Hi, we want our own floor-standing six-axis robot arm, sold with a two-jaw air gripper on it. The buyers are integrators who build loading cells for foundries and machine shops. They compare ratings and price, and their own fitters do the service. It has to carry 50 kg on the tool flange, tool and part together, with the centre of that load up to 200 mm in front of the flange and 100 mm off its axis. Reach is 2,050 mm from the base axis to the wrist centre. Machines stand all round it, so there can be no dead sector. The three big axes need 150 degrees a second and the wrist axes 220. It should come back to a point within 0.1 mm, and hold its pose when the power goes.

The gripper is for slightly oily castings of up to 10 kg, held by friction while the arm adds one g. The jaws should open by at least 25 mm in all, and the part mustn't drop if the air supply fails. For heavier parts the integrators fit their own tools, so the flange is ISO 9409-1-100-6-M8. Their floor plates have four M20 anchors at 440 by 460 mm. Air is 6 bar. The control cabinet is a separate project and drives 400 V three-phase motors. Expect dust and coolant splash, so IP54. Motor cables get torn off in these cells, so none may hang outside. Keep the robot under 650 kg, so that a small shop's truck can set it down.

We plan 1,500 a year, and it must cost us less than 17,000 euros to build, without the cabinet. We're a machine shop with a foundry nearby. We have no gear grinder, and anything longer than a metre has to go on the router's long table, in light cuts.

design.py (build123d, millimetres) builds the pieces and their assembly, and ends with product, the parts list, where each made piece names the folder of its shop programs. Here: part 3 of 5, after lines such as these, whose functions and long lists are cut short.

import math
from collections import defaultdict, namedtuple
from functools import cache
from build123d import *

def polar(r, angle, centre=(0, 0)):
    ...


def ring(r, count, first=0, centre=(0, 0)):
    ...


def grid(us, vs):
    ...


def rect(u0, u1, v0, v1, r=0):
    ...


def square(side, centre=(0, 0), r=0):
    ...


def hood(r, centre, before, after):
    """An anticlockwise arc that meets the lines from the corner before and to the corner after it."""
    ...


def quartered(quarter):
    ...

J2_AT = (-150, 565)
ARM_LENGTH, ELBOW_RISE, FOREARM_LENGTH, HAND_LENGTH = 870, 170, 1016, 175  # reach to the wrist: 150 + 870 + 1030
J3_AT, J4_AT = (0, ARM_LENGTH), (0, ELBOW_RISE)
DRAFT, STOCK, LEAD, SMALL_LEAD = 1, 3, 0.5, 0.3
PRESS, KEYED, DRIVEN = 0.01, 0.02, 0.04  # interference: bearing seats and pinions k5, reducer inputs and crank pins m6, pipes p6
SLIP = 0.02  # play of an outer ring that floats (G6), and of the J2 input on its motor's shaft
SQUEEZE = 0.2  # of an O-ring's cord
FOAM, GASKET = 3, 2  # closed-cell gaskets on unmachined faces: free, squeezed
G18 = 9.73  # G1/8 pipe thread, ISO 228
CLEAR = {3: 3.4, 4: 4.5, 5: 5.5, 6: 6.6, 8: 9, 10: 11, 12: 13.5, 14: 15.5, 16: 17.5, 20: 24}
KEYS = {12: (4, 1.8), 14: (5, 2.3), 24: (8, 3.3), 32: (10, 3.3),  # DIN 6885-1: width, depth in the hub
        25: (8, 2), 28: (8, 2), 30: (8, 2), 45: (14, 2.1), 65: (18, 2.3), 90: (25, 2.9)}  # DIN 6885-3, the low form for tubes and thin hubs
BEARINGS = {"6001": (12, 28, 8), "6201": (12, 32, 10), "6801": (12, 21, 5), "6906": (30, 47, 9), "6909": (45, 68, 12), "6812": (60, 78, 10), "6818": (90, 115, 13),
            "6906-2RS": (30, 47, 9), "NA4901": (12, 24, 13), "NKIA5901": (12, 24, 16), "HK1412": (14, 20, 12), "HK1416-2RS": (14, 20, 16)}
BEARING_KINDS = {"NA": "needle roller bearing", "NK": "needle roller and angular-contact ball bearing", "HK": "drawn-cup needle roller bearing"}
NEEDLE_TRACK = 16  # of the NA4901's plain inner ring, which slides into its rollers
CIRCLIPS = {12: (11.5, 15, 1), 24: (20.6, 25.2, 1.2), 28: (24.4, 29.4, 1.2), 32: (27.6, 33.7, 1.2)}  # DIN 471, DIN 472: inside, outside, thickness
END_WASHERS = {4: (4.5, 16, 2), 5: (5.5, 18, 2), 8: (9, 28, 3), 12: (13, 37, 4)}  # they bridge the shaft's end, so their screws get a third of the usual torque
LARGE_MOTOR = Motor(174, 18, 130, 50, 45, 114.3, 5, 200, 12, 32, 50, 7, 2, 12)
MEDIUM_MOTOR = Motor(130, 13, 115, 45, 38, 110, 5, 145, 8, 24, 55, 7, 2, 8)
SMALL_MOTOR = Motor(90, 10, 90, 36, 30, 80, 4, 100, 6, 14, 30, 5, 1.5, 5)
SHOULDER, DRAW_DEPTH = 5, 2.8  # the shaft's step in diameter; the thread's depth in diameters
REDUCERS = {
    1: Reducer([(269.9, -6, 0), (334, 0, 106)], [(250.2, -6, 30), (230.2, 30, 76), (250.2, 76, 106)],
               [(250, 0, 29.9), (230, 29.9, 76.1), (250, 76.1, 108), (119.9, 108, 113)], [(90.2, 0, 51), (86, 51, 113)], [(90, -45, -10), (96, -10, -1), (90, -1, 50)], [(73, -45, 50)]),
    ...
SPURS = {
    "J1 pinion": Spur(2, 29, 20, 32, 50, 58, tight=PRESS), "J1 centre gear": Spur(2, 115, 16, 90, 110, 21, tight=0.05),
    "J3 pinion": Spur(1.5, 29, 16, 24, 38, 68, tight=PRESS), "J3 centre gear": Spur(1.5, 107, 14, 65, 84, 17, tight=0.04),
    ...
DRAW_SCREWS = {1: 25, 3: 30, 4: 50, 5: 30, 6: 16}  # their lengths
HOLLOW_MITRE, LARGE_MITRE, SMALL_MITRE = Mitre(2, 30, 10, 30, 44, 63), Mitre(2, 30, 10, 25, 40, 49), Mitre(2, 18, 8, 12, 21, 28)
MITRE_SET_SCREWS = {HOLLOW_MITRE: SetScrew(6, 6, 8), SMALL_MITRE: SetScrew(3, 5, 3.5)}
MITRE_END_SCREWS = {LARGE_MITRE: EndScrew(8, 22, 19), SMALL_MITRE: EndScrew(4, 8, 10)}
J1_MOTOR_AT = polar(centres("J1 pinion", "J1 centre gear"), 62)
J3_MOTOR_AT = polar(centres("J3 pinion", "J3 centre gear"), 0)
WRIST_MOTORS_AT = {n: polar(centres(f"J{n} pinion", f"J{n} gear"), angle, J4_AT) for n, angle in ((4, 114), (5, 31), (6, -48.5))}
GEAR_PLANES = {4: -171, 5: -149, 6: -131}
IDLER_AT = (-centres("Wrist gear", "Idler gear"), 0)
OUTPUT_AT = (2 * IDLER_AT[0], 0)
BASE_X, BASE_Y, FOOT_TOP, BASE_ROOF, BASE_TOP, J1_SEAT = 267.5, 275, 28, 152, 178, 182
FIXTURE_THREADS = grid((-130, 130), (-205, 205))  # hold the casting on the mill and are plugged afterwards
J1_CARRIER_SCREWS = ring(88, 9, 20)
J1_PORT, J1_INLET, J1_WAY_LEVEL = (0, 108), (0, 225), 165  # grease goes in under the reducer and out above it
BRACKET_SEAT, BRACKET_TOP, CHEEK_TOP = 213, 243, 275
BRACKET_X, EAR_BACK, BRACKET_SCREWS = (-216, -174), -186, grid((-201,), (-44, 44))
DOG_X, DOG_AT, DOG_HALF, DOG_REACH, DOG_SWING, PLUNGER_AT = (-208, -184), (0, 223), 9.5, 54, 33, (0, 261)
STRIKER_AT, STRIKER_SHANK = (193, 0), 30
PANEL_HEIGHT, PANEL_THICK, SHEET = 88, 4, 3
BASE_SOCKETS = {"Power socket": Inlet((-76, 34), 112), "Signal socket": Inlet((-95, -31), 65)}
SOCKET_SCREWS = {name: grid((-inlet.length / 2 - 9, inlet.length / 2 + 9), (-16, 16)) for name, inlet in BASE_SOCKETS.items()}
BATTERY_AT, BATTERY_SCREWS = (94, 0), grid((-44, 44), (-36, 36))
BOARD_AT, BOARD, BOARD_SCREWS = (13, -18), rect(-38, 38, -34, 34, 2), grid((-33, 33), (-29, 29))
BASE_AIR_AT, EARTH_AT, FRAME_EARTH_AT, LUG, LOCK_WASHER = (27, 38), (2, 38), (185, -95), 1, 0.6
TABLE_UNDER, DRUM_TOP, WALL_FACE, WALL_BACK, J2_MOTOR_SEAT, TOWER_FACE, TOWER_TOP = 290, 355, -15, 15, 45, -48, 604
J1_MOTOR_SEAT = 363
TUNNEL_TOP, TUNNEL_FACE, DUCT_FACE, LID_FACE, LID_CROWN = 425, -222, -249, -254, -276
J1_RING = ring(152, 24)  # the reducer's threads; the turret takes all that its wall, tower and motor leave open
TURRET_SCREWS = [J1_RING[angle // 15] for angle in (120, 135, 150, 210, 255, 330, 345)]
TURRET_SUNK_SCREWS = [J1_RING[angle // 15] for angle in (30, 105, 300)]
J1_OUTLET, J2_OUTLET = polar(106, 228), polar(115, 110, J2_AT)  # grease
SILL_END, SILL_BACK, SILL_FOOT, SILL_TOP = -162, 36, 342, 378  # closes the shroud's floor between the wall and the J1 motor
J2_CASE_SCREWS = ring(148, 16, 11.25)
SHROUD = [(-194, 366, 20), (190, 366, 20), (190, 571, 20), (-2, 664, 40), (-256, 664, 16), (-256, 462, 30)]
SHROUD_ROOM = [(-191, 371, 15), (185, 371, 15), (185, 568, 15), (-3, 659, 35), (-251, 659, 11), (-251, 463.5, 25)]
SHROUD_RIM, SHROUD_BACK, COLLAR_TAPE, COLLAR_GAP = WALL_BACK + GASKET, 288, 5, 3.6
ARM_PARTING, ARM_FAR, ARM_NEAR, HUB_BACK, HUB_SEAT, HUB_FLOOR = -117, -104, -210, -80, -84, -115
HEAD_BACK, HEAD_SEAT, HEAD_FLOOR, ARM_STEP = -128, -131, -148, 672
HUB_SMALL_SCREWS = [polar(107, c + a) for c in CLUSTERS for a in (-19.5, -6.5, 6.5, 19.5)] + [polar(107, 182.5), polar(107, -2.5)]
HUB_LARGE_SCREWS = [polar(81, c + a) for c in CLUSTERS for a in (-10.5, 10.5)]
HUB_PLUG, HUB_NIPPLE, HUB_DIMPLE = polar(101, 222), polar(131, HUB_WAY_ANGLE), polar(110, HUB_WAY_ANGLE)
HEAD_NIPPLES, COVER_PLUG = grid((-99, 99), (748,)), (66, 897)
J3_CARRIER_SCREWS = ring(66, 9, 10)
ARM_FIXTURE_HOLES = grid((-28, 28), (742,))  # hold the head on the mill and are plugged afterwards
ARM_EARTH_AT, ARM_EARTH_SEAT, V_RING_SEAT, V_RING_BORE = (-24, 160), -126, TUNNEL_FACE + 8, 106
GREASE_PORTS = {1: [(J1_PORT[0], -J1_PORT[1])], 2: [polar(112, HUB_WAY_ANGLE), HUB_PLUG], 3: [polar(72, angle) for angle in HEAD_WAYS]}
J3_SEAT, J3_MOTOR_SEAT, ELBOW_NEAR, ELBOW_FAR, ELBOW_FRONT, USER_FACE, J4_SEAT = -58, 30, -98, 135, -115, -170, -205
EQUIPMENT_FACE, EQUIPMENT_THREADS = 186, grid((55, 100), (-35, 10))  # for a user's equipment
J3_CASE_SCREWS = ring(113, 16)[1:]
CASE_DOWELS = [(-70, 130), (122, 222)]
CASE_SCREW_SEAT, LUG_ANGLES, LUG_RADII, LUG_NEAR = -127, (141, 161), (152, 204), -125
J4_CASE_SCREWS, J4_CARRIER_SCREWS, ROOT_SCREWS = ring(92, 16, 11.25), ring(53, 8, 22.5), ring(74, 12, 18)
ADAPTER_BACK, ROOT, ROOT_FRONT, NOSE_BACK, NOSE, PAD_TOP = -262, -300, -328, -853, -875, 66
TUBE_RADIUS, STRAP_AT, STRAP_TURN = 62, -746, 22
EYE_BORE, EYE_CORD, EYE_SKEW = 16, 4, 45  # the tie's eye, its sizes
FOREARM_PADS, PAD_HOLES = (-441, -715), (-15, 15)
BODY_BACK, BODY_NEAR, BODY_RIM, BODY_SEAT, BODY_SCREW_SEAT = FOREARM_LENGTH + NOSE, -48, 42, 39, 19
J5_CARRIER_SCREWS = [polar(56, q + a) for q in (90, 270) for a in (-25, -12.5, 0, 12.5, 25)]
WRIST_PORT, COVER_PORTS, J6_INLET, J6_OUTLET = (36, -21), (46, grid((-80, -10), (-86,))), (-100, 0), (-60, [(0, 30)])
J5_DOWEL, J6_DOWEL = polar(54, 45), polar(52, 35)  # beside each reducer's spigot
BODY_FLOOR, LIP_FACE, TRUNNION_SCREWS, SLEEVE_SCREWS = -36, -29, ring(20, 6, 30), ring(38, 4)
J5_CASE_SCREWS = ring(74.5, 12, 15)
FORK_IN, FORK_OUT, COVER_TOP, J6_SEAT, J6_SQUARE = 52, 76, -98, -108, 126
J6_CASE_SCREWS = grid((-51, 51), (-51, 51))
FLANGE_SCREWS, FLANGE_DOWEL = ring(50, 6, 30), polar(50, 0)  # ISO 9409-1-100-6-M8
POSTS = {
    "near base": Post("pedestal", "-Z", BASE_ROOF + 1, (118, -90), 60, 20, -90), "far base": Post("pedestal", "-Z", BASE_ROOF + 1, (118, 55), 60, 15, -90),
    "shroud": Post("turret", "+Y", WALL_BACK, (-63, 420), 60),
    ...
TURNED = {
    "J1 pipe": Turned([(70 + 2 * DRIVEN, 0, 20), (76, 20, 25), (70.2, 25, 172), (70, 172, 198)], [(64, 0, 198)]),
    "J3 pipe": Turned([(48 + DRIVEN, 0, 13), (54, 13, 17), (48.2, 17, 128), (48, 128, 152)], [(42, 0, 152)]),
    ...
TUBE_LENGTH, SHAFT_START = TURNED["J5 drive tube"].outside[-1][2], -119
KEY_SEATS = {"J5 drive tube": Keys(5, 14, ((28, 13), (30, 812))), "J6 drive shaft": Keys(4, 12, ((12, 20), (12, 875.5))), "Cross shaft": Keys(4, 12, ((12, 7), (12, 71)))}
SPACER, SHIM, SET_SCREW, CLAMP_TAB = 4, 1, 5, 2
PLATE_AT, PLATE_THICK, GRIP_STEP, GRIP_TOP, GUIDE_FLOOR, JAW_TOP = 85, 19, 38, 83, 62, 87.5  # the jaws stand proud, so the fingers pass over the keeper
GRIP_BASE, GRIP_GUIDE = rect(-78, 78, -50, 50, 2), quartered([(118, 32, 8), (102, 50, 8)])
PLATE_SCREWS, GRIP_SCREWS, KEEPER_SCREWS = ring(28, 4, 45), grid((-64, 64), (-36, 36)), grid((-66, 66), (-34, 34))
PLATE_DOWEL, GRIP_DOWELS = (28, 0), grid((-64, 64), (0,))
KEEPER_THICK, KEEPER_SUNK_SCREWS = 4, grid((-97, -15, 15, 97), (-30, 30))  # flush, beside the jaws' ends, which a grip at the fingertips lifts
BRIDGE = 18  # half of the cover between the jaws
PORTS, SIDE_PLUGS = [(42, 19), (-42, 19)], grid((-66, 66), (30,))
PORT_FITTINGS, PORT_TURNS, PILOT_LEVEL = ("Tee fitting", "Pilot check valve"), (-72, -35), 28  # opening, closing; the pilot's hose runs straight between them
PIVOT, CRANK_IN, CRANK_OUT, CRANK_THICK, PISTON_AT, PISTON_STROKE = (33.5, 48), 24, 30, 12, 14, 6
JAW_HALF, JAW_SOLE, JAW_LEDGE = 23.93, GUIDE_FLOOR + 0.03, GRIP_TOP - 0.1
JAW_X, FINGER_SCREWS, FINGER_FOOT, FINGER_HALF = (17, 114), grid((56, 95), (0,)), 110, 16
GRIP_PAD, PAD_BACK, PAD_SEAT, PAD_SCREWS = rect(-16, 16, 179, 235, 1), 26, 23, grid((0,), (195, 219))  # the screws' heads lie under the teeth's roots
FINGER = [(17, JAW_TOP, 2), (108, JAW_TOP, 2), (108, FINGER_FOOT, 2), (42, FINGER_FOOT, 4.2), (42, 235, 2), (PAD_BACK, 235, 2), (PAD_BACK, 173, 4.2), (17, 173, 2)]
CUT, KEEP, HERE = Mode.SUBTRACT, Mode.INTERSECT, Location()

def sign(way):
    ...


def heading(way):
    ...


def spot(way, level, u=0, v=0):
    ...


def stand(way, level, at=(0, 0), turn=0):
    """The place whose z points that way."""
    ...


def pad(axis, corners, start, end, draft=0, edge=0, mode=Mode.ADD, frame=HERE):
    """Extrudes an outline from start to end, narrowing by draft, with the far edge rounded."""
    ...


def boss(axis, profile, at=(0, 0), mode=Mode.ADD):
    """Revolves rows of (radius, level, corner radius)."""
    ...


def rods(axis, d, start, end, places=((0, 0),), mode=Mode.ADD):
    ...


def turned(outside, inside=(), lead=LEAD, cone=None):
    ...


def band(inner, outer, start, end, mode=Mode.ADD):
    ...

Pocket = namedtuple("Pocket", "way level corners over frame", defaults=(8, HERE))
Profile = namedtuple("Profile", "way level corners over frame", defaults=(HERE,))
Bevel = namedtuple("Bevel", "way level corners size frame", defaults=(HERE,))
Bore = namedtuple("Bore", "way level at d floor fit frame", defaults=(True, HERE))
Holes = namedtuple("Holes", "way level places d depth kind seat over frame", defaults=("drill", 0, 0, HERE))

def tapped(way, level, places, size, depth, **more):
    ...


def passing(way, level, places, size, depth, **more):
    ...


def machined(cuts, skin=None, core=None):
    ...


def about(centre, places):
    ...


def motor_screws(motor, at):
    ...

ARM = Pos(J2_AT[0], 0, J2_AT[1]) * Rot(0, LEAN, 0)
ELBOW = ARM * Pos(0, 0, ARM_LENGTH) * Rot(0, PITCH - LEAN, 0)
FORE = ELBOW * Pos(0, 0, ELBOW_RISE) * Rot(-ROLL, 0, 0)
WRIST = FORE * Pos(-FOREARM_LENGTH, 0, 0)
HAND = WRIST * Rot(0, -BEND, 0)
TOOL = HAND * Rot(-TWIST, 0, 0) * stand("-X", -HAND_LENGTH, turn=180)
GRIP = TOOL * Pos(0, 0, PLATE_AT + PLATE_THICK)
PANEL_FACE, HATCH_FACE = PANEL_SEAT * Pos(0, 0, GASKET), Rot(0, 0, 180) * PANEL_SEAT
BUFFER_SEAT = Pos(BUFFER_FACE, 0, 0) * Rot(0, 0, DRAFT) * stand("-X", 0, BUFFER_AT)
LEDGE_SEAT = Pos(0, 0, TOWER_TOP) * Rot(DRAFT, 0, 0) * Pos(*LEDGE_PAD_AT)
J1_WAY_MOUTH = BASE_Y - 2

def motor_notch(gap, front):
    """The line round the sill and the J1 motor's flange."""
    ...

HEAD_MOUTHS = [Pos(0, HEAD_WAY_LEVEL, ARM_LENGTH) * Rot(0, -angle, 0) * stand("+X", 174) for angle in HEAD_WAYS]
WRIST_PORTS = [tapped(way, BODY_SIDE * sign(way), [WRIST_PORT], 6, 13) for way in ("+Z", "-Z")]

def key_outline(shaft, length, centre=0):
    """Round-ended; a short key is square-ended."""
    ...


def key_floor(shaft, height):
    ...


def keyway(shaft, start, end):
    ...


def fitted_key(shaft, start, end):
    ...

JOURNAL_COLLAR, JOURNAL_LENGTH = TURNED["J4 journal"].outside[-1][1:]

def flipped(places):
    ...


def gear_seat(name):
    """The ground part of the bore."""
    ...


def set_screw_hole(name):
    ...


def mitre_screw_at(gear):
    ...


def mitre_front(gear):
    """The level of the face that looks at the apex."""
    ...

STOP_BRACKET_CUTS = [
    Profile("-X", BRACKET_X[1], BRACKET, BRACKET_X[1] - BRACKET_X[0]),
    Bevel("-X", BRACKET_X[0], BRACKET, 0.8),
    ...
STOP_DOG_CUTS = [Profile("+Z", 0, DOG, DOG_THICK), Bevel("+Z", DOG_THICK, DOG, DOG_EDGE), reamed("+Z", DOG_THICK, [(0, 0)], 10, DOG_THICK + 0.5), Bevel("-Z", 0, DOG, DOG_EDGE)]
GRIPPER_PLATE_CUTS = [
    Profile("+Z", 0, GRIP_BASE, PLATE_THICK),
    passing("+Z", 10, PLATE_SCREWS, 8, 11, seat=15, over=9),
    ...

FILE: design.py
GRIPPER_BODY_CUTS = [
    Profile("+Z", 0, GRIP_GUIDE, GRIP_TOP),
    Bevel("+Z", GRIP_TOP, GRIP_GUIDE, 5),
    Pocket("+Z", GUIDE_FLOOR, rect(-132, 132, -24, 24, 11), GRIP_TOP - GUIDE_FLOOR),
    Bore("+Z", GUIDE_FLOOR, (0, 0), 27, GRIP_STEP, False),
    Pocket("+Z", GRIP_STEP, rect(-56, 56, -6.2, 6.2, 6.2), GUIDE_FLOOR - GRIP_STEP),
    tapped("+Z", GRIP_TOP, KEEPER_SCREWS, 6, 15),
    tapped("+Z", GRIP_TOP, KEEPER_SUNK_SCREWS, 4, 10),
    *(Pocket("-Z", GRIP_STEP, rect(78 * side, 132 * side, -64, 64, 11), GRIP_STEP) for side in (-1, 1)),
    Bore("-Z", 0, (0, 0), 84, 2, False),
    Bore("-Z", 2, (0, 0), 80, 32),
    Bore("-Z", 32, (0, 0), 30, 36),
    Bore("-Z", 36, (0, 0), 24, GRIP_STEP + 1),
    tapped("-Z", 0, GRIP_SCREWS, 8, 18),
    Holes("-Z", 0, GRIP_DOWELS, 8, 11, "ream"),
    Pocket("-Y", -47, rect(-5, 5, -8, 48, 5), 3),
    tapped("-Y", -50, PORTS, G18, 8),
    tapped("-Y", -50, SIDE_PLUGS, 8, 10.5),
    Holes("+Y", 50, grid((-PIVOT[0], PIVOT[0]), PIVOT[1:]), 8, 70, "ream"),
]
# Air ways from the two ports to the two ends of the cylinder
GRIPPER_BODY_JIG = [Holes("+Z", 0, [(0, 0)], 3, 28.5, frame=Plane((x, -44, z), z_dir=(0.2 * x, -26, 11 * side)).location) for (x, z), side in zip(PORTS, (1, -1))]
CRANK = [*hood(4, (-CRANK_IN, 0), (-17.5, 2.6, 4), (-17.5, -2.6, 4)), *hood(8.5, (0, 0), (-17.5, -2.6, 4), (3.6, CRANK_OUT - 9, 4))[1:],
         *hood(6, (0, CRANK_OUT), (3.6, CRANK_OUT - 9, 4), (-3.6, CRANK_OUT - 9, 4))[1:], (-6.5, 6.5, 4)]
BELL_CRANK_CUTS = [Profile("+Z", 0, CRANK, CRANK_THICK), Holes("+Z", CRANK_THICK, [(0, 0)], 8.05, 13, "ream")]
JAW_CUTS = [
    Profile("+Z", JAW_SOLE, rect(*JAW_X, -JAW_HALF, JAW_HALF, 1), JAW_TOP - JAW_SOLE),
    *(Pocket("+Z", JAW_LEDGE, rect(JAW_X[0] - 14, JAW_X[1] + 14, 17 * side, 39 * side, 11), 5) for side in (-1, 1)),
    Pocket("+Z", JAW_LEDGE - 0.3, rect(0, BRIDGE + 8, -39, 39, 11), 5),  # passes under the cover
    tapped("+Z", JAW_TOP, FINGER_SCREWS, 12, 15),
    Pocket("-Z", GUIDE_FLOOR + 10, rect(PIVOT[0] - 10, PIVOT[0] + 10, -11, 11, 4.5), 11),
    Pocket("-Z", JAW_TOP - 2, rect(PIVOT[0] - 6.03, PIVOT[0] + 6.03, -11, 11, 4.5), 13.5),
]
FINGER_CUTS = [Profile("-Y", FINGER_HALF, FINGER, 2 * FINGER_HALF), Bevel("-Y", -FINGER_HALF, FINGER, 1.5), Bevel("+Y", FINGER_HALF, FINGER, 1.5)]
FINGER_JIG = [passing("-Z", JAW_TOP, FINGER_SCREWS, 12, 27), tapped("-X", PAD_BACK, PAD_SCREWS, 4, 10)]


def tooth_gap(c):
    """The section of a groove between two rows of teeth; it leaves their crests 0.1 wide."""
    return [(JAW_X[0] + u, c + v, 0) for u, v in ((-1, -4.95), (2, -1.95), (2, 1.95), (-1, 4.95))]


GRIP_PAD_CUTS = [
    Profile("-X", PAD_BACK, GRIP_PAD, PAD_BACK - JAW_X[0]),
    *(Pocket("+Y", -17, tooth_gap(z), 34) for z in range(179, 236, 8)),
    *(Pocket("+Z", 178, tooth_gap(y), 58) for y in range(-16, 17, 8)),
    passing("-X", PAD_SEAT, PAD_SCREWS, 4, 4, seat=8, over=7),
]


def make_stop_bracket():
    return machined(STOP_BRACKET_CUTS)


def make_stop_dog():
    return machined(STOP_DOG_CUTS)


def make_gripper_plate():
    return machined(GRIPPER_PLATE_CUTS)


def make_gripper_body():
    return machined(GRIPPER_BODY_CUTS + GRIPPER_BODY_JIG)


def make_bell_crank():
    return machined(BELL_CRANK_CUTS)


def make_jaw():
    return machined(JAW_CUTS)


def make_finger():
    return machined(FINGER_CUTS + FINGER_JIG)


def make_grip_pad():
    return machined(GRIP_PAD_CUTS)


# ================================================================ bought units
def motor_levels(motor):
    """Where the stator, the brake and the encoder end."""
    return motor.stator, motor.stator + motor.brake, motor.stator + motor.brake + motor.encoder


def power_socket(motor):
    """The mouth of the socket; those of the wrist motors face the rear."""
    if motor is SMALL_MOTOR:
        return stand("+Z", motor_levels(motor)[1], (0.4 * motor.side + 11, 0))
    return stand("+X", 0.4 * motor.side + 4, (0, motor.stator + motor.brake / 2))


def encoder_radius(motor):
    return min(0.33 * motor.side, 42) + 1


def signal_socket(motor):
    if motor is SMALL_MOTOR:
        return stand("+Z", motor_levels(motor)[2] + 2)
    return stand("+X", encoder_radius(motor) + 4, (0, motor_levels(motor)[1] + motor.encoder / 2))


def socket(mouth, d, length):
    with Locations(mouth):
        Cylinder(d / 2, length, align=(Align.CENTER, Align.CENTER, Align.MAX))


@cache
def make_stator(motor):
    half, flat = motor.side / 2, motor.circle / math.sqrt(2) - 1.3 * motor.screw - motor.side / 2
    with BuildPart() as piece:
        pad("Z", square(motor.side, r=0.09 * motor.side), 0, motor.flange)
        pad("Z", quartered([(half, flat, 3), (flat, half, 3)]), motor.flange, motor.stator)
        turned([(motor.pilot - 0.03, -motor.pilot_h, 1)])
        rods("Z", CLEAR[motor.screw], 0, motor.flange, motor_screws(motor, (0, 0)), CUT)
        rods("Z", 0.52 * motor.side + 1, motor.flange, motor.stator - 10, mode=CUT)
        rods("Z", motor.shaft + 0.1, -motor.pilot_h, motor.stator, mode=CUT)
        rods("Z", motor.shaft + SHOULDER + 0.1, -motor.pilot_h, motor.flange, mode=CUT)
    return piece.part


@cache
def make_rotor(motor):
    with BuildPart() as piece:
        turned([(motor.shaft, -motor.shaft_h, -motor.hub_at), (motor.shaft + SHOULDER, -motor.hub_at, motor.flange + 0.2), (0.52 * motor.side, motor.flange + 0.2, motor.stator - 10.2),
                (motor.shaft, motor.stator - 10.2, motor.stator + 8), (0.6 * motor.side, motor.stator + 8, motor.stator + 14),
                (motor.shaft, motor.stator + 14, motor_levels(motor)[1] + 10)])
        fitted_key(motor.shaft, 2 - motor.shaft_h, -10)
        rods("Z", motor.draw, -motor.shaft_h, DRAW_DEPTH * motor.draw - motor.shaft_h, mode=CUT)
    return piece.part


@cache
def make_brake(motor):
    start, end, _ = motor_levels(motor)
    with BuildPart() as piece:
        turned([(0.8 * motor.side, start, end)], [(motor.shaft + 1, start, end)])
        rods("Z", 0.6 * motor.side + 2, start + 7.7, start + 14.3, mode=CUT)
        socket(power_socket(motor), 24, 16 if motor is SMALL_MOTOR else 8)
    return piece.part


@cache
def make_encoder(motor):
    _, start, end = motor_levels(motor)
    r = encoder_radius(motor)
    with BuildPart() as piece:
        boss("Z", [(0, start, 0), (r, start, 0), (r - 2, end, 6), (0, end, 0)])
        rods("Z", motor.shaft + 1, start, start + 11, mode=CUT)
        socket(signal_socket(motor), 15, 10)
    return piece.part


REDUCER_AT = {
    1: stand("-Z", TABLE_UNDER), 2: stand("-Y", WALL_FACE, J2_AT), 3: ELBOW * stand("-Y", J3_SEAT),
    4: ELBOW * stand("-X", J4_SEAT, J4_AT), 5: HAND * stand("-Y", FORK_OUT + 14), 6: HAND * stand("-X", J6_SEAT),
}
CARRIER_AT = {
    1: REDUCER_AT[1], 2: ARM * stand("-Y", WALL_FACE), 3: ARM * stand("-Y", J3_SEAT, J3_AT),
    4: FORE * stand("-X", J4_SEAT), 5: WRIST * stand("-Y", FORK_OUT + 14), 6: TOOL * Pos(0, 0, -HAND_LENGTH - J6_SEAT),
}
CASE_HOLES = {2: (J2_CASE_SCREWS, 12), 3: (J3_CASE_SCREWS, 10), 4: (J4_CASE_SCREWS, 6), 5: (J5_CASE_SCREWS, 6), 6: (J6_CASE_SCREWS, 8)}
J1_CASE_THREADS = [(J1_RING, 14, 0, 34)]
CARRIER_THREADS = {  # places, size, from, to
    1: [(flipped(J1_CARRIER_SCREWS), 16, 108, 78)], 2: [(HUB_SMALL_SCREWS, 12, 69, 46), (HUB_LARGE_SCREWS, 16, 69, 41)],
    3: [(J3_CARRIER_SCREWS, 12, 73, 50)], 4: [(J4_CARRIER_SCREWS, 8, 60, 42)], 5: [(J5_CARRIER_SCREWS, 6, 51, 38)], 6: [(FLANGE_SCREWS, 8, 67, 53.5)],
}
INPUT_KEYS = {1: (90, -30, -11), 3: (65, -30, -15), 4: (45, -33, -15), 5: (25, 44, 61), 6: (12, -2.5, 9.5)}


def end_thread(gear, tip, inward):
    size, _, depth = MITRE_END_SCREWS[gear]
    return [([(0, 0)], size, tip, tip + inward * depth)]


INPUT_THREADS = {5: end_thread(LARGE_MITRE, REDUCERS[5].input[-1][2], -1), 6: end_thread(SMALL_MITRE, REDUCERS[6].input[0][1], 1)}


def make_reducer_case(n):
    with BuildPart() as piece:
        turned(REDUCERS[n].case)
        if n == 4:
            rods("Z", 19, 17, 55, J4_CASE_SCREWS, CUT)
        if n == 6:
            pad("Z", square(J6_SQUARE, r=5), 0, 10)
            rods("Z", 8, 0, 11, [(J6_DOWEL[0], -J6_DOWEL[1])], CUT)
            rods("Z", 14, 20, 44, ring(62, 6, 45), CUT)
            rods("Y", 6, J6_OUTLET[0], 0, J6_OUTLET[1], CUT)
        for d, start, end in REDUCERS[n].case_room:
            rods("Z", d, start, end, mode=CUT)
        if n == 1:
            places, size, start, end = J1_CASE_THREADS[0]
            rods("Z", size, start, end, places, CUT)
        else:
            rods("Z", CLEAR[CASE_HOLES[n][1]], 0, 30, CASE_HOLES[n][0], CUT)
        if n in SEAT_RINGS:
            bore, level = SEAT_RINGS[n]
            band(bore - 0.4, bore + 5, level - 1.6, level + 1.6, CUT)
    return piece.part

SEAT_RINGS = {1: (275, 0), 2: (274, 0), 3: (204, 0), 4: (160, 0), 5: (135, 14), 6: (82, 0)}  # O-rings of 2 mm cord: bore, level


def make_reducer_carrier(n):
    with BuildPart() as piece:
        turned(REDUCERS[n].carrier)
        for d, start, end in REDUCERS[n].carrier_room:
            rods("Z", d, start, end, mode=CUT)
        for places, size, start, end in CARRIER_THREADS[n]:
            rods("Z", size, start, end, places, CUT)
        if n in GREASE_PORTS:
            rods("Z", 6, -10, 120, GREASE_PORTS[n], CUT)
        if n == 5:
            rods("Z", 8, 40, 51, [J5_DOWEL], CUT)
        if n == 6:
            rods("Z", 8, 57, 67, [FLANGE_DOWEL], CUT)
    return piece.part


def make_reducer_input(n):
    with BuildPart() as piece:
        turned([(d + (KEYED if n in INPUT_KEYS else 0), start, end) for d, start, end in REDUCERS[n].input])
        for d, start, end in REDUCERS[n].input_room:
            rods("Z", d + (0 if n in INPUT_KEYS else SLIP), start, end, mode=CUT)
        if n in INPUT_KEYS:
            fitted_key(*INPUT_KEYS[n])
        else:
            keyway(*REDUCERS[n].input_room[0])
        for places, size, start, end in INPUT_THREADS.get(n, []):
            rods("Z", size, start, end, places, CUT)
    return piece.part


def ring_parting(number):
    bore, outside, _ = BEARINGS[number]
    return bore + 0.32 * (outside - bore)


@cache
def make_inner_ring(number):
    bore, _, width = BEARINGS[number]
    with BuildPart() as piece:
        band(bore, ring_parting(number), 0, width)
        band(ring_parting(number) - 1, ring_parting(number), 0.3 * width, 0.7 * width, CUT)
    return piece.part


@cache
def make_outer_ring(number):
    """With the rolling elements, which run in the inner ring's track."""
    _, outside, width = BEARINGS[number]
    with BuildPart() as piece:
        band(ring_parting(number) + 0.1, outside, 0, width)
        band(ring_parting(number) - 0.9, outside, 0.3 * width + 0.05, 0.7 * width - 0.05)
        chamfer(piece.edges().filter_by(GeomType.CIRCLE).group_by(SortBy.RADIUS)[-1], 0.3)
    return piece.part


@cache
def make_needle_cup(number):
    bore, outside, width = BEARINGS[number]
    with BuildPart() as piece:
        turned([(outside, 0, width)], [(bore + 2 * SLIP, 0, width)])
    return piece.part


def make_needle_ring(outer):
    bore, outside, width = BEARINGS["NA4901"]
    inside, outside = (NEEDLE_TRACK + 2 * SLIP, outside) if outer else (bore, NEEDLE_TRACK)
    with BuildPart() as piece:
        turned([(outside, 0, width)], [(inside, 0, width)], SMALL_LEAD)
    return piece.part


@cache
def make_lip_seal(shaft, outside, width):
    inner, outer = shaft / 2, outside / 2
    with BuildPart() as piece:
        boss("Z", [(inner + 0.6, 0, 0), (outer, 0, 0), (outer, width, 0), (outer - 1, width, 0), (outer - 1, 1.5, 0), (inner + 1.4, 1.5, 0),
                   (inner + 1, width - 0.5, 0), (inner, width - 0.5, 0), (inner, width - 1.5, 0)])
    return piece.part


def make_rod_seal():
    """With its lip as moulded, 0.5 inside the rod."""
    with BuildPart() as piece:
        boss("Z", [(12.1, 0, 0), (15, 0, 0), (15, 4, 0), (14.1, 4, 0), (13.5, 1.8, 0), (12.5, 4, 0), (11.45, 3.6, 0)])
    return piece.part


@cache
def make_o_ring(bore, cord):
    with BuildPart() as piece:
        Torus((bore + cord) / 2, cord / 2)
    return piece.part


@cache
def make_circlip(size):
    inside, outside, thick = CIRCLIPS[size]
    with BuildPart() as piece:
        band(inside, outside, 0, thick)
        pad("Z", rect(0, size, -size / 9, size / 9), 0, thick, mode=CUT)
    return piece.part


def make_lock_washer():
    with BuildPart() as piece:
        band(4.3, 8, 0, LOCK_WASHER)
        rods("Z", 1.2, 0, LOCK_WASHER, ring(4, 10), CUT)
    return piece.part


@cache
def make_key(name):
    height, length, seats = KEY_SEATS[name]
    with BuildPart() as piece:
        pad("X", key_outline(seats[0][0], length), 0, height)
    return piece.part


HEADS = {3: (5.5, 2.5), 4: (7, 3), 5: (8.5, 4), 6: (10, 5), 8: (13, 6), 10: (16, 8), 12: (18, 10), 14: (21, 12), 16: (24, 14)}  # ISO 4762: head, key


@cache
def make_screw(size, length):
    head, key = HEADS[size]
    with BuildPart() as piece:
        boss("Z", [(r, z, 0) for r, z in ((0, -length), (size / 2 - 0.5, -length), (size / 2, 0.5 - length), (size / 2, 0), (head / 2, 0),
                                          (head / 2, 0.9 * size), (0.44 * head, size), (0, size))])
        pad("Z", [(*p, 0) for p in ring(key / math.sqrt(3), 6)], 0.45 * size, size, mode=CUT)
    return piece.part


@cache
def make_button_screw(size, length):
    head, height = 1.75 * size, 0.55 * size
    with BuildPart() as piece:
        boss("Z", [(0, -length, 0), (size / 2, -length, 0), (size / 2, 0, 0), (head / 2, 0, 0), (0.45 * head, 0.7 * height, 0.3 * size), (0.2 * head, height, 0), (0, height, 0)])
        pad("Z", [(*p, 0) for p in ring(0.33 * size, 6)], 1, height, mode=CUT)
    return piece.part


@cache
def make_sunk_screw(size, length):
    head = 1.12 * size
    with BuildPart() as piece:
        boss("Z", [(0, -length, 0), (size / 2, -length, 0), (size / 2, size / 2 - head, 0), (head, 0, 0), (0, 0, 0)])
        pad("Z", [(*p, 0) for p in ring(0.36 * size, 6)], -0.4 * size, 0, mode=CUT)
    return piece.part


@cache
def make_set_screw(size, length):
    with BuildPart() as piece:
        turned([(size, -length, 0)])
        pad("Z", [(*p, 0) for p in ring(0.29 * size, 6)], -2, 0, mode=CUT)
    return piece.part


@cache
def make_flat_ring(inside, outside, thick):
    with BuildPart() as piece:
        band(inside, outside, 0, thick)
    return piece.part


def hexagon(across, start, end):
    pad("Z", [(*p, 0) for p in ring(across / math.sqrt(3), 6)], start, end)


@cache
def make_dowel(d, length):
    with BuildPart() as piece:
        turned([(d, 0, length)])
    return piece.part


@cache
def make_diamond_pin(d, length):
    """The shank is pressed in; the free half is relieved along X, toward the round dowel or spigot, and bears on two lands."""
    with BuildPart() as piece:
        turned([(d + KEYED, 0, length / 2), (d, length / 2, length)])
        for side in (-1, 1):
            pad("Z", [(side * u * d, v * d, 0) for u, v in ((0.38, 0), (0.1, 0.55), (1, 0.55), (1, -0.55), (0.1, -0.55))], length / 2, length, mode=CUT)
        band(d - 0.6, d + 1, length / 2 - 0.5, length / 2 + 0.5, CUT)  # the grinder's undercut
    return piece.part


def make_crank_pin():
    with BuildPart() as piece:
        turned([(8 + KEYED, 0, 60)])
        rods("Z", 5, 50, 60, mode=CUT)
    return piece.part


@cache
def make_grease_nipple():
    with BuildPart() as piece:
        boss("Z", [(0, -6, 0), (3, -6, 0), (3, 4, 0), (2, 6, 0), (3.3, 8, 1.5), (2, 10, 0), (0, 10, 0)])
        hexagon(8, 0, 3.5)
    return piece.part


def make_cover_plug():
    with BuildPart() as piece:
        boss("Z", [(0, -5, 0), (7.05, -5, 0), (7.05, 0, 0), (10, 0, 0), (10, 4, 3), (0, 4, 0)])
    return piece.part


def make_buffer():
    with BuildPart() as piece:
        boss("Z", [(0, -15, 0), (5, -15, 0), (5, 0, 0), (27.5, 0, 0), (26, 24, 5), (0, 24, 0)])
    return piece.part


def make_base_socket(name):
    half = BASE_SOCKETS[name].length / 2
    with BuildPart() as piece:
        pad("Z", rect(-half - 14, half + 14, -21.5, 21.5, 4), 0, 4)
        pad("Z", rect(-half - 3, half + 3, -21, 21, 4), 4, 28)
        for turn in (HERE, Rot(0, 0, 180)):  # locking levers
            pad("Y", [(half - 22, 10, 3), (half - 8, 10, 3), (half + 4, 42, 3), (half - 6, 42, 3)], -28, 28, frame=turn)
        pad("Z", rect(-half - 1, half + 1, -22, 22), 28, 42, mode=CUT)
        pad("Z", rect(1 - half, half - 1, -17, 17, 3), 12, 28, mode=CUT)
        pad("Z", rect(1 - half, half - 1, -17, 17, 3), -14, 0)
        rods("Z", CLEAR[4], 0, 4, SOCKET_SCREWS[name], CUT)
        rods("Z", 2.5, 12, 22, grid([k * half / 4 for k in range(-3, 4)], [5 * (k - 2.5) for k in range(6)]))
    return piece.part


def make_battery_box():
    with BuildPart() as piece:
        pad("Z", rect(-50, 50, -43, 43, 5), 0, 4)
        pad("Z", square(76, r=4), -54, 16, edge=2)
        rods("Z", CLEAR[4], 0, 4, BATTERY_SCREWS, CUT)
    return piece.part


@cache
def make_air_bulkhead():
    with BuildPart() as piece:
        turned([(14, -20, 22), (11, 22, 27)], [(4, -20, 27)])
        band(4, 19, 0, 9)
    return piece.part


def make_tool_socket():
    with BuildPart() as piece:
        turned([(24, -16, 0), (32, 0, 4), (24, 4, 16)])
    return piece.part


@cache
def make_panel_nut(size):
    with BuildPart() as piece:
        hexagon(size + 5, 0, 4)
        rods("Z", size, 0, 4, mode=CUT)
    return piece.part


def make_tool_plug():
    with BuildPart() as piece:
        turned([(32, 4, 20), (28, 20, 40), (22, 40, 46), (12, 46, 52)])
        rods("Z", 24, 4, 16, mode=CUT)
    return piece.part


# The tee in the opening port feeds the pilot of the check valve in the closing port
PILOT_MOUTHS = [Rot(0, 0, way - turn) * stand("+X", 19, (0, PILOT_LEVEL)) for way, turn in zip((180, 0), PORT_TURNS)]


def port_fitting(mouth, d, top):
    """A push-in elbow with a second outlet above the first."""
    turned([(G18, -6, 0), (11, 0, 19)])
    hexagon(12, 0, 5)
    rods("X", 10.5, 0, 19, [(0, 13)])
    rods("Z", d, 17, top)
    socket(mouth, 10.5, 19)
    rods("Z", 4, -6, 14, mode=CUT)
    rods("X", 3.8, 0, 19, [(0, 13)], CUT)


def make_tee_fitting():
    with BuildPart() as piece:
        port_fitting(PILOT_MOUTHS[0], 12, 35)
    return piece.part


def make_pilot_check_valve():
    with BuildPart() as piece:
        port_fitting(PILOT_MOUTHS[1], 16, 40)
        rods("Z", 8, 39, 44)  # the hand vent
    return piece.part


@cache
def make_standoff():
    with BuildPart() as piece:
        band(3, 4.2, 0, 12)
    return piece.part


@cache
def make_tie_post(length):
    with BuildPart() as piece:
        turned([(6, -8, 1)])
        hexagon(10, 0, length)
        rods("Z", 6, length - 12, length, mode=CUT)
    return piece.part


def clamp_eye(size):
    return size / 2 + 9, size / 2 + 2.5


@cache
def make_cable_clamp(size):
    with BuildPart() as piece:
        rods("Y", size + 5, -7.5, 7.5, [clamp_eye(size)])
        pad("Z", rect(-7, clamp_eye(size)[0], -6, 6, 3), 0, CLAMP_TAB)
        rods("Y", size, -7.5, 7.5, [clamp_eye(size)], CUT)
        rods("Z", CLEAR[6], 0, CLAMP_TAB, mode=CUT)
    return piece.part


@cache
def make_pipe_bush(name):
    r = TURNED[name].inside[0][0] / 2
    with BuildPart() as piece:
        boss("Z", [(r - 2, -12, 1), (r + 0.02, -12, 0.5), (r + 0.02, 0, 0), (r + 1, 0, 0), (r + 1, 3, 0), (r - 2, 3, 2.8)])
    return piece.part


def make_v_ring():
    """Its bore is drawn unstretched, and its lip a little into the duct's face."""
    r, width = V_RING_BORE / 2, V_RING_SEAT - TUNNEL_FACE + 0.4
    with BuildPart() as piece:
        boss("Z", [(r - 1.2, 0, 0), (r + 4, 0, 0), (r + 4, 3.5, 0), (r + 1.5, 4, 0), (r + 6.5, width - 0.8, 0), (r + 6, width, 0), (r - 1.2, 5, 0)])
    return piece.part


def make_shroud_tape():
    (right, *_), *_, (left, *_) = motor_notch(COLLAR_GAP, 0)
    outer, inner = ([(right, line[0][1], 0), *line[1:], line[0], (left, line[0][1], 0)] for line in (SHROUD, SHROUD_ROOM))
    with BuildPart() as piece:
        pad("Y", outer + inner[::-1], SHROUD_RIM - FOAM, SHROUD_RIM)
    return piece.part


def make_collar_tape():
    with BuildPart() as piece:
        pad("Z", motor_notch(COLLAR_TAPE, SHROUD_RIM) + motor_notch(0, SHROUD_RIM)[::-1], J1_MOTOR_SEAT, SILL_TOP)
    return piece.part


def make_spring_plunger():
    with BuildPart() as piece:
        turned([(6, 0, 1), (12, 1, 28)])
        pad("Z", [(*p, 0) for p in ring(3.5, 6)], 23, 28, mode=CUT)
    return piece.part


def make_encoder_board():
    with BuildPart() as piece:
        pad("Z", BOARD, 0, 1.6)
        rods("Z", 3.2, 0, 1.6, BOARD_SCREWS, CUT)
    return piece.part


# Each air port has a 45 degree push-in fitting that leans toward the elbow: place, swivel, diameter
VALVE_FITTINGS, VALVE_KNEE, VALVE_SPOUT = {"a": ((-14, 15), -10, 9), "b": ((-14, 27), -10, 9), "p": ((12, -25), -35, 13)}, 36, 13
VALVE_PORTS = {**{name: stand("+Z", VALVE_KNEE, at, swivel) * Rot(0, 45, 0) * Pos(0, 0, VALVE_SPOUT) for name, (at, swivel, _) in VALVE_FITTINGS.items()},
               "coil": stand("+X", 33, (-4, 18))}


def make_hose_strap():
    """Drawn up round the forearm; the two hoses slide through its eye."""
    with BuildPart() as piece:
        boss("X", rect(TUBE_RADIUS, TUBE_RADIUS + 1.8, STRAP_AT - 4, STRAP_AT + 4))
        with Locations(Pos(STRAP_AT, 0, -TUBE_RADIUS - 0.5 - EYE_CORD - EYE_BORE / 2) * Rot(0, 0, EYE_SKEW) * Rot(90, 0, 0)):
            Torus((EYE_BORE + EYE_CORD) / 2, EYE_CORD / 2)
    return piece.part


def make_valve():
    with BuildPart() as piece:
        pad("Z", rect(-29, 29, -70, 36, 2), 0, 30, edge=1)
        pad("Z", rect(-22, 29, -96, -68, 2), 2, 28, edge=1)
        pad("Z", rect(-21, 0, -109, -94, 3), 5, 25, edge=1)
        for name, (at, _, d) in VALVE_FITTINGS.items():
            rods("Z", d + 2, 29, VALVE_KNEE + d / 2, [at])
            socket(VALVE_PORTS[name], d, VALVE_SPOUT)
        socket(VALVE_PORTS["coil"], 9, 12)
        rods("Z", 5.5, 0, 30, grid(PAD_HOLES, (0,)), CUT)
    return piece.part


# ================================================================ putting it together
PLACES, BODIES, JOINS, STANDARD = defaultdict(list), defaultdict(list), [], {}
OVER = Rot(180, 0, 0)
# Every screw is set with medium thread locker, which also seals the holes that open into a grease room.
# Machined faces without an O-ring (carriers, flanges, covers) are put together with flange sealant; neither film is drawn
SCREW_KINDS = {"Screw": (4762, "blackened"), "Bright screw": (4762, "zinc"), "Button screw": (7380, "blackened"), "Sunk screw": (10642, "zinc"), "Set screw": (4026, "blackened")}


def point(frame, *xyz):
    return [round(c, 3) for c in (frame * Pos(*xyz or (0, 0, 0))).position]


def along(frame, *xyz):
    return [round(c, 6) for c in (frame * Pos(*xyz)).position - frame.position]


def direction(frame, way="+Z"):
    return along(frame, *heading(way))


def up(height):
    return Pos(0, 0, height)


# Outer rings (K7), lip seals (H8), keys (P9), locating dowels (m6) and clinched standoffs grip by their standard's oversize;
# they are drawn line to line and listed as pressed
def fit(piece, body, place, on=None, how="press"):
    PLACES[piece].append(place)
    copy = f"{piece}-{len(PLACES[piece])}"
    BODIES[body].append(copy)
    if on:
        JOINS.append([copy, on, how])
    return copy


def put(copies, frame=None, way="+Z", travel=60):
    step = {"put": [copies] if isinstance(copies, str) else copies}
    return step if frame is None else {**step, "from": direction(frame, way), "travel": travel}


def first(piece, body, place):
    return put(fit(piece, body, place))


def mount(piece, body, place, way="+Z", travel=60, on=None, how="press"):
    return put(fit(piece, body, place, on, how), place, way, travel)


def diamond_pin(kind, body, frame, way, level, at, seat, centre=(0, 0)):
    """A round dowel or a spigot at the centre sets the place and this pin the angle, so the distance between them may scatter."""
    near, far = (Vector(spot(way, level, *place)) for place in (centre, at))
    return mount(f"{kind} diamond pin", body, frame * Plane(far, far - near, heading(way)).location, on=seat)


def dowel_pair(kind, body, frame, way, level, places, seat):
    return [mount(f"{kind} dowel", body, frame * stand(way, level, places[0]), on=seat), diamond_pin(kind, body, frame, way, level, places[1], seat, places[0])]


def group(name, steps, frame, way, travel):
    return [{"group": name, "steps": steps}, put("@" + name, frame, way, travel)]


def screws(size, length, body, frame, way, level, places, kind="Screw", travel=0):
    piece = f"{kind} M{size}x{length}"
    STANDARD[piece] = {"bought": f"ISO{SCREW_KINDS[kind][0]} M{size}x{length}", "finish": f"{SCREW_KINDS[kind][1]} steel"}
    return put([fit(piece, body, frame * stand(way, level, at)) for at in places], frame, way, travel or length + 2)


def screws_round(size, length, body, frame, way, level, places, back, centre=(0, 0), start=0, kind="Screw"):
    """Screws round a limb come in sideways, a quarter at a time."""
    quarters = defaultdict(list)
    for u, v in places:
        quarters[(math.degrees(math.atan2(v - centre[1], u - centre[0])) - start) // 90].append((u, v))
    return [{"put": screws(size, length, body, frame, way, level, members, kind)["put"],
             "path": [[back * c for c in direction(frame, way)], along(frame, *spot(way, 0, *polar(150, start + 90 * k + 45)))]} for k, members in quarters.items()]


def bearing(number, place, inner, outer, way="+Z", travel=40):
    """inner, outer: the body of each ring, and the copy that it is pressed on or into; a ring without one floats."""
    rings = []
    for name, (body, *seat) in (("inner", inner), ("outer", outer)):
        piece = f"Bearing {number} {name} ring"
        STANDARD[piece] = bought_bearing(number)
        rings.append(fit(piece, body, place, *seat))
    return put(rings, place, way, travel)


def bought_bearing(number):
    if number.isdigit() and BEARINGS[number][0] <= 25:
        return {"bought": f"BEARING {number}"}
    kind = BEARING_KINDS.get(number[:2], "deep-groove ball bearing")
    return {"bought": "{} {} ({} x {} x {})".format(kind, number, *BEARINGS[number]), "material": "bearing steel 100Cr6", "finish": "steel"}


def needle_cup(number, body, place, seat, travel):
    STANDARD[f"Bearing {number}"] = bought_bearing(number)
    return mount(f"Bearing {number}", body, place, "+Z", travel, seat)


def seal(sizes, body, place, seat, way="+Z", travel=60):
    piece = "Lip seal {}x{}x{}".format(*sizes)
    STANDARD[piece] = {"bought": "radial shaft seal DIN 3760 {} x {} x {}".format(*sizes), "material": "rubber NBR", "finish": "black rubber"}
    return mount(piece, body, place, way, travel, seat)


def o_ring(bore, cord, body, place, way="+Z", travel=40):
    piece = f"O-ring {bore}x{cord}"
    STANDARD[piece] = {"bought": f"ORING {bore}x{cord}", "material": "rubber NBR"}
    return mount(piece, body, place, way, travel)


def reducer(n, case, carrier, shaft, shaft_at):
    bore, level = SEAT_RINGS[n]
    side = 1 if level else -1
    return [put([fit(f"J{n} reducer case", case, REDUCER_AT[n]), fit(f"J{n} reducer carrier", carrier, CARRIER_AT[n]), fit(f"J{n} reducer input", shaft, shaft_at)]),
            o_ring(bore, 2, case, REDUCER_AT[n] * up(level - 0.8 * side), "+Z" if level else "-Z")]


def meshed(place, teeth, other, other_teeth, touch=None):
    """Turns a gear until a gap faces the other gear's tooth; mitre gears name a point of their pitch line."""
    phases, tangents = [], []
    for gear, count, toward in ((place, teeth, other), (other, other_teeth, place)):
        x, y, _ = (gear.inverse() * (toward if touch is None else touch)).position
        angle = math.degrees(math.atan2(y, x))
        phases.append(angle * count / 360)
        tangents.append(Vector(direction(gear * Rot(0, 0, angle), "+Y")))
    return place * Rot(0, 0, (phases[0] - 0.5 - phases[1] * round(tangents[0].dot(tangents[1]))) % 1 * 360 / teeth)


def teeth(name):
    return SPURS[name].teeth


MOTORS = {  # size, the link that carries it, place
    1: ("Large", "turret", stand("+Z", J1_MOTOR_SEAT, J1_MOTOR_AT, 90)),
    2: ("Large", "turret", stand("+Y", J2_MOTOR_SEAT, J2_AT, 90)),
    3: ("Medium", "elbow", ELBOW * stand("+Y", J3_MOTOR_SEAT, J3_MOTOR_AT, 180)),
    **{n: ("Small", "elbow", ELBOW * stand("+X", ELBOW_FRONT, WRIST_MOTORS_AT[n], turn)) for n, turn in ((4, -90), (5, 90), (6, 180))},
}
MOTOR_SIZES = {"Large": (LARGE_MOTOR, 35), "Medium": (MEDIUM_MOTOR, 30), "Small": (SMALL_MOTOR, 20)}  # with the length of its screws
SHAFTS = FORE * stand("-X", 0)
WHEELS = {1: ("J1 centre gear", REDUCER_AT[1]), 3: ("J3 centre gear", REDUCER_AT[3]), 4: ("J4 gear", SHAFTS), 5: ("J5 gear", SHAFTS), 6: ("J6 gear", SHAFTS)}
J5_INPUT = meshed(WRIST * stand("-Y", 0), LARGE_MITRE.teeth, SHAFTS, LARGE_MITRE.teeth, WRIST * Pos(1, 1, 0))
# The cross shafts stand with their set screws toward the bores through which they are tightened.
CROSS = meshed(WRIST * stand("+Y", 0, turn=-100), SMALL_MITRE.teeth, SHAFTS, SMALL_MITRE.teeth, WRIST * Pos(1, -1, 0))
IDLER = meshed(HAND * stand("+Y", 0, IDLER_AT), teeth("Idler gear"), CROSS, teeth("Wrist gear"))
OUTPUT = meshed(HAND * stand("+Y", 0, OUTPUT_AT, 84), teeth("Wrist gear"), IDLER, teeth("Idler gear"))
J6_INPUT = meshed(HAND * stand("+X", OUTPUT_AT[0]), SMALL_MITRE.teeth, OUTPUT, SMALL_MITRE.teeth, HAND * Pos(OUTPUT_AT[0] - 1, -1, 0))
LINKS = {"pedestal": HERE, "turret": HERE, "arm": ARM, "elbow": ELBOW}
MOTOR_PARTS, POST_COPIES, CLAMP_COPIES = {}, {}, {}


def locked_gear(name, body, place, travel, shaft=None):
    gear = SPURS[name]
    return [mount(name, body, place, "-Z", travel, shaft),
            screws(gear.screw, SET_SCREW, body, place, "+Y", gear.bore / 2 + SET_SCREW, set_screw_hole(name)[0].places, "Set screw", 12)]


def mitre_set_screw(gear, body, place):
    size, length, _ = MITRE_SET_SCREWS[gear]
    return screws(size, length, body, place, "+Y", gear.bore / 2 + length, [mitre_screw_at(gear)], "Set screw", 12)


def mitre_end_screw(gear, body, place):
    size, length, _ = MITRE_END_SCREWS[gear]
    front = place * up(mitre_front(gear))
    return [mount(f"End washer M{size}", body, front, travel=30), screws(size, length, body, front, "+Z", END_WASHERS[size][2], [(0, 0)])]


def plugs(size, body, frame, way, level, places):
    """Set screws that close a drilling, just under its mouth."""
    return screws(size, size, body, frame, way, level - sign(way) * LEAD, places, "Set screw", size + 8)


def pinion(n, spec, shaft, rotor):
    """Drawn against the shaft's shoulder; on J4 the journal takes the place of the end washer."""
    name, body = f"J{n} pinion", f"J{n} rotor"
    place, seat = shaft * up(-spec.hub_at - SPURS[name].length), 0 if n == 4 else gear_seat(name)[1] - END_WASHERS[spec.draw][2]
    return [mount(name, body, place, "-Z", 60, rotor),
            mount("J4 journal", body, place * up(-JOURNAL_COLLAR), "-Z", on="J4 pinion-1") if n == 4 else mount(f"End washer M{spec.draw}", body, place * up(seat), "-Z"),
            screws(spec.draw, DRAW_SCREWS[n], body, place, "-Z", seat, [(0, 0)], travel=70)]


def motor(n):
    size, body, place = MOTORS[n]
    spec, length = MOTOR_SIZES[size]
    shaft = meshed(place, teeth(f"J{n} pinion"), WHEELS[n][1], teeth(WHEELS[n][0])) if n in WHEELS else REDUCER_AT[n] * up(WALL_FACE - J2_MOTOR_SEAT) * OVER
    parts = MOTOR_PARTS[n] = {part: fit(f"{size} motor {part}", *((f"J{n} rotor", shaft) if part == "rotor" else (body, place))) for part in ("stator", "rotor", "brake", "encoder")}
    steps = [put(list(parts.values())), o_ring(round(spec.pilot), spec.cord, body, place * up(-(1 - SQUEEZE) * spec.cord / 2), "-Z", 70)]
    if n in WHEELS:
        steps += pinion(n, spec, shaft, parts["rotor"])
    return [*group(f"J{n} motor", steps, place, "+Z", 320), screws(spec.screw, length, body, place, "+Z", spec.flange, motor_screws(spec, (0, 0)))]


def key(shaft, end, body, place, copy=1):
    height, _, seats = KEY_SEATS[shaft]
    size, z = seats[end]
    piece = fit(f"Key {KEYS[size][0]}x{height}", body, place * Pos(key_floor(size, height), 0, z), f"{shaft}-{copy}")
    return {"put": [piece], "path": [along(place, height, 0, 0), along(place, 0, 0, 50 if end else -50)]}


def cross_shaft(copy, body, carrier, seat, apex):
    """A needle bearing takes the mitre gear's load; the ball bearing locates the shaft. Each outer ring lies between a lip and a circlip."""
    place, shaft, (_, collar, rear) = apex * OVER * up(14), f"Cross shaft-{copy}", TURNED["Cross shaft"].outside[1]
    front, behind = collar - BEARINGS["NA4901"][2], rear + BEARINGS["6201"][2]
    rollers = [mount("Bearing NA4901 outer ring", carrier, place * up(front), on=seat),
               mount("Needle circlip", carrier, place * up(collar + 0.05), "+Z", 45, seat, "snap")]
    return [*rollers, *group(body, [
        first("Cross shaft", body, place),
        mount("Bearing NA4901 inner ring", body, place * up(front), "-Z", 40, shaft),
        bearing("6201", place * up(rear), (body, shaft), (carrier, seat)),
        *(mount("Shaft spacer", body, place * up(z), way, 30) for z, way in ((front - SPACER, "-Z"), (behind, "+Z"))),
        *(key("Cross shaft", end, body, place, copy) for end in (0, 1))], place, "+Z", 70),
        mount("Circlip", carrier, place * up(behind + 0.05), "+Z", 25, seat, "snap")]


def post_place(name):
    post = POSTS[name]
    return LINKS[post.body] * stand(post.way, post.level, post.at, post.turn)


def tie_post(name, window=None):
    post, place = POSTS[name], post_place(name)
    POST_COPIES[name] = fit(f"Tie post {post.length}", post.body, place)
    return {"put": [POST_COPIES[name]], "path": [along(place, 0, 0, 30), window or along(place, 0, 0, 130)]}


def cable_clamp(name):
    post = POSTS[name]
    place = post_place(name) * up(post.length)
    CLAMP_COPIES[name] = fit(f"Cable clamp {post.clamp}", post.body, place)
    return [put(CLAMP_COPIES[name], place, travel=100), screws(6, 10, post.body, place, "+Z", CLAMP_TAB, [(0, 0)], travel=100)]


def pipe(name, body, place, seat):
    """With a bush in each mouth."""
    mouths = place * OVER, place * up(TURNED[name].outside[-1][2])
    return group(name, [put(fit(name, body, place, seat)), *(mount(f"{name} bush", body, mouth, on=f"{name}-1") for mouth in mouths)], place, "+Z", 60)


def gasket(piece, body, seat):
    return mount(piece, body, seat * up((GASKET - FOAM) / 2))


def covered(piece, body, place, places, size=6, length=12):
    return [mount(piece, body, place), screws(size, length, body, place, "+Z", SHEET, places)]


def sealed(piece, foam, body, seat, places, size=6):
    return [gasket(foam, body, seat), *covered(piece, body, seat * up(GASKET), places, size, 16)]


def earth_screw(place, length, body="pedestal"):
    return [mount("Lock washer", body, place * up(LUG), travel=10), screws(4, length, body, place, "+Z", LUG + LOCK_WASHER, [(0, 0)], "Bright screw")]


def stop_pad(angle, side):
    place = ELBOW * Rot(0, -angle, 0) * Rot(side * DRAFT, 0, 0) * Pos(LUG_RADII[0] + 3, LUG_NEAR + 13, 0) * Rot(90 - 90 * side, 0, 0) * Pos(0, -11, 0)
    return mount("Stop pad", "elbow", place, "-Y" if side > 0 else "+Y", 30, "Gear case-1", "glue")


BOARD_PLACE = PANEL_FACE * stand("-Z", PANEL_THICK - 12, BOARD_AT)
PANEL_EARTH, FRAME_EARTH = PANEL_FACE * stand("-Z", 0, EARTH_AT), stand("-Z", BASE_ROOF + 1, FRAME_EARTH_AT)
ARM_EARTH, DOG_PLACE = ARM * stand("-Y", ARM_EARTH_SEAT, ARM_EARTH_AT, -90), stand("+X", DOG_X[0] + 0.1, DOG_AT)
USER_PLACE = ELBOW * stand("+X", USER_FACE - SHEET)
VALVE_PLACE, STRAP_PLACE = FORE * Pos(FOREARM_PADS[0], 0, PAD_TOP), FORE * Rot(-STRAP_TURN, 0, 0)
ADAPTER_PLACE, SLEEVE_PLACE, TRUNNION_PLACE = SHAFTS * up(-ADAPTER_BACK), WRIST * stand("+X", HOLLOW_MITRE.back + SHIM), WRIST * stand("-Y", LIP_FACE)
TUBE_PLACE, SHAFT_PLACE = SHAFTS * up(-GEAR_PLANES[5]), SHAFTS * up(-SHAFT_START)
ON_SHAFT, ON_TUBE, IN_SLEEVE = ("J6 shaft", "J6 drive shaft-1"), ("J5 shaft", "J5 drive tube-1"), ("forearm", "Bearing sleeve-1")
GRIP_SIDES = {"upper": GRIP, "lower": GRIP * Rot(0, 0, 180)}
FITTINGS = [GRIP * stand("-Y", -50, at, turn) for at, turn in zip(PORTS, PORT_TURNS)]

BASE_STEPS = [
    first("Pedestal", "pedestal", HERE),
    tie_post("near base"),
    tie_post("far base"),
    plugs(8, "pedestal", HERE, "+Z", BASE_TOP, FIXTURE_THREADS),
    plugs(16, "pedestal", HERE, "+Y", J1_WAY_MOUTH - 1, [(0, J1_WAY_LEVEL)]),
    mount("Grease nipple", "pedestal", stand("+Z", BASE_TOP, J1_INLET), travel=20),
    *pipe("J1 pipe", "pedestal", up(BASE_ROOF), "Pedestal-1"),
    *group("J1 stop", [
        first("Stop bracket", "pedestal", HERE),
        mount("Stop dog", "stop dog", DOG_PLACE, "+Y", 70),
        mount("Stop pin", "pedestal", stand("-X", BRACKET_X[1], DOG_AT), on="Stop bracket-1"),
        mount("Spring plunger", "pedestal", stand("-X", DOG_X[0] + 0.1, PLUNGER_AT))], HERE, "+Z", 60),
    screws(12, 50, "pedestal", HERE, "+Z", BRACKET_TOP, BRACKET_SCREWS),
    *group("J1 reducer", [
        *reducer(1, "turret", "pedestal", "J1 centre", REDUCER_AT[1]),
        mount("J1 centre gear", "J1 centre", up(300), on="J1 reducer input-1"),
        bearing("6818", up(322), ("J1 centre", "J1 reducer input-1"), ("turret",))], HERE, "+Z", 200),
    screws(16, 55, "pedestal", HERE, "-Z", BASE_ROOF + 1, J1_CARRIER_SCREWS),
    *group("turret", [
        first("Turret", "turret", HERE),
        seal((70, 85, 8), "turret", up(345) * OVER, "Turret-1"),
        plugs(6, "turret", HERE, "+Y", WALL_BACK, [J2_OUTLET]),
        plugs(6, "turret", HERE, "+Z", DRUM_TOP - 3, [J1_OUTLET]),
        tie_post("shroud"),
        tie_post("tunnel"),
        mount("Stop striker", "turret", stand("-Z", TABLE_UNDER + STRIKER_SHANK, STRIKER_AT), on="Turret-1"),
        mount("Stop pad", "turret", LEDGE_SEAT, travel=30, on="Turret-1", how="glue"),
        mount("Buffer", "turret", BUFFER_SEAT)], HERE, "+Z", 150),
    screws(14, 90, "turret", HERE, "+Z", DRUM_TOP - 3, TURRET_SCREWS),
    screws(14, 70, "turret", HERE, "+Z", 332, TURRET_SUNK_SCREWS),
    *group("J2 reducer", reducer(2, "turret", "arm", "J2 rotor", REDUCER_AT[2]), HERE, "-Y", 280),
    screws(12, 40, "turret", REDUCER_AT[2], "+Z", 23, J2_CASE_SCREWS),
    *motor(1),
    *motor(2),
]

ARM_STEPS = [
    *group("lower arm", [
        first("Lower arm", "arm", ARM),
        plugs(6, "arm", ARM, "+Y", HUB_BACK, [HUB_NIPPLE]),
        plugs(10, "arm", ARM, "+Y", ARM_FAR, ARM_FIXTURE_HOLES),
        *(plugs(10, "arm", ARM * mouth, "+Z", 0, [(0, 0)]) for mouth in HEAD_MOUTHS)], ARM, "-Y", 220),
    screws(12, 50, "arm", ARM, "-Y", HUB_FLOOR, HUB_SMALL_SCREWS),
    screws(16, 55, "arm", ARM, "-Y", HUB_FLOOR, HUB_LARGE_SCREWS),
    screws(12, 16, "arm", ARM, "-Y", HUB_FLOOR, [HUB_PLUG]),
    put([fit("Grease nipple", "arm", ARM * stand("-Y", y, at)) for y, at in ((-144, HUB_NIPPLE), *((ARM_NEAR - 1, at) for at in HEAD_NIPPLES))], ARM, "-Y", 20),
    tie_post("arm"),
    *earth_screw(ARM_EARTH, 8, "arm"),
    mount("V-ring", "arm", ARM * stand("-Y", V_RING_SEAT), on="Lower arm-1"),
    *pipe("J3 pipe", "arm", ARM * stand("+Y", HEAD_FLOOR, J3_AT), "Lower arm-1"),
    *group("elbow", [
        first("Elbow housing", "elbow", ELBOW),
        *dowel_pair("Case", "elbow", ELBOW, "-X", ELBOW_FRONT + 12, CASE_DOWELS, "Elbow housing-1"),
        screws(8, 8, "elbow", ELBOW, "+X", EQUIPMENT_FACE, EQUIPMENT_THREADS, "Button screw"),
        tie_post("elbow"),
        tie_post("motors", along(ELBOW, -70, 0, 150)),
        seal((48, 62, 7), "elbow", ELBOW * stand("-Y", -3), "Elbow housing-1"),
        *group("J3 reducer", [
            *reducer(3, "elbow", "arm", "J3 centre", REDUCER_AT[3]),
            mount("J3 centre gear", "J3 centre", ELBOW * stand("+Y", -44), on="J3 reducer input-1"),
            bearing("6812", ELBOW * stand("+Y", -22), ("J3 centre", "J3 reducer input-1"), ("elbow",))], ELBOW, "-Y", 100),
        screws(10, 45, "elbow", REDUCER_AT[3], "+Z", 28, J3_CASE_SCREWS),
        *motor(3)], ELBOW, "+Y", 150),
    screws(12, 35, "arm", ARM, "-Y", HEAD_FLOOR + 1, about(J3_AT, J3_CARRIER_SCREWS)),
]

WRIST_STEPS = [
    first("Wrist body", "forearm", WRIST),
    *(plugs(6, "forearm", WRIST, port.way, port.level, port.places) for port in WRIST_PORTS),

    diamond_pin("Flange", "forearm", WRIST, "+Y", BODY_SEAT - 10, J5_DOWEL, "Wrist body-1"),
    *group("wrist housing", [
        first("Wrist housing", "hand", HAND),
        put(fit("Small mitre gear", "output shaft", OUTPUT, "Cross shaft-1"), HAND, "-X", 80),
        *cross_shaft(1, "output shaft", "hand", "Wrist housing-1", OUTPUT),
        mitre_set_screw(SMALL_MITRE, "output shaft", OUTPUT),
        diamond_pin("Flange", "hand", HAND, "-X", J6_SEAT + 10, J6_DOWEL, "Wrist housing-1"),
        mount("Idler pin", "hand", HAND * stand("-Y", 16 - FORK_OUT, IDLER_AT), on="Wrist housing-1")], HAND, "-X", 170),
    *group("trunnion", [first("Trunnion", "forearm", TRUNNION_PLACE), *cross_shaft(2, "cross shaft", "forearm", "Trunnion-1", CROSS)], WRIST, "-Y", 80),
    screws(5, 20, "forearm", WRIST, "+Y", BODY_FLOOR, TRUNNION_SCREWS, travel=140),
    seal((50, 62, 7), "hand", HAND * stand("-Y", -FORK_IN - LEAD), "Wrist housing-1"),
    bearing("6909", HAND * stand("-Y", -62), ("forearm", "Trunnion-1"), ("hand", "Wrist housing-1")),
    mount("Small mitre gear", "cross shaft", CROSS, travel=120, on="Cross shaft-2"),
    mitre_set_screw(SMALL_MITRE, "cross shaft", CROSS),
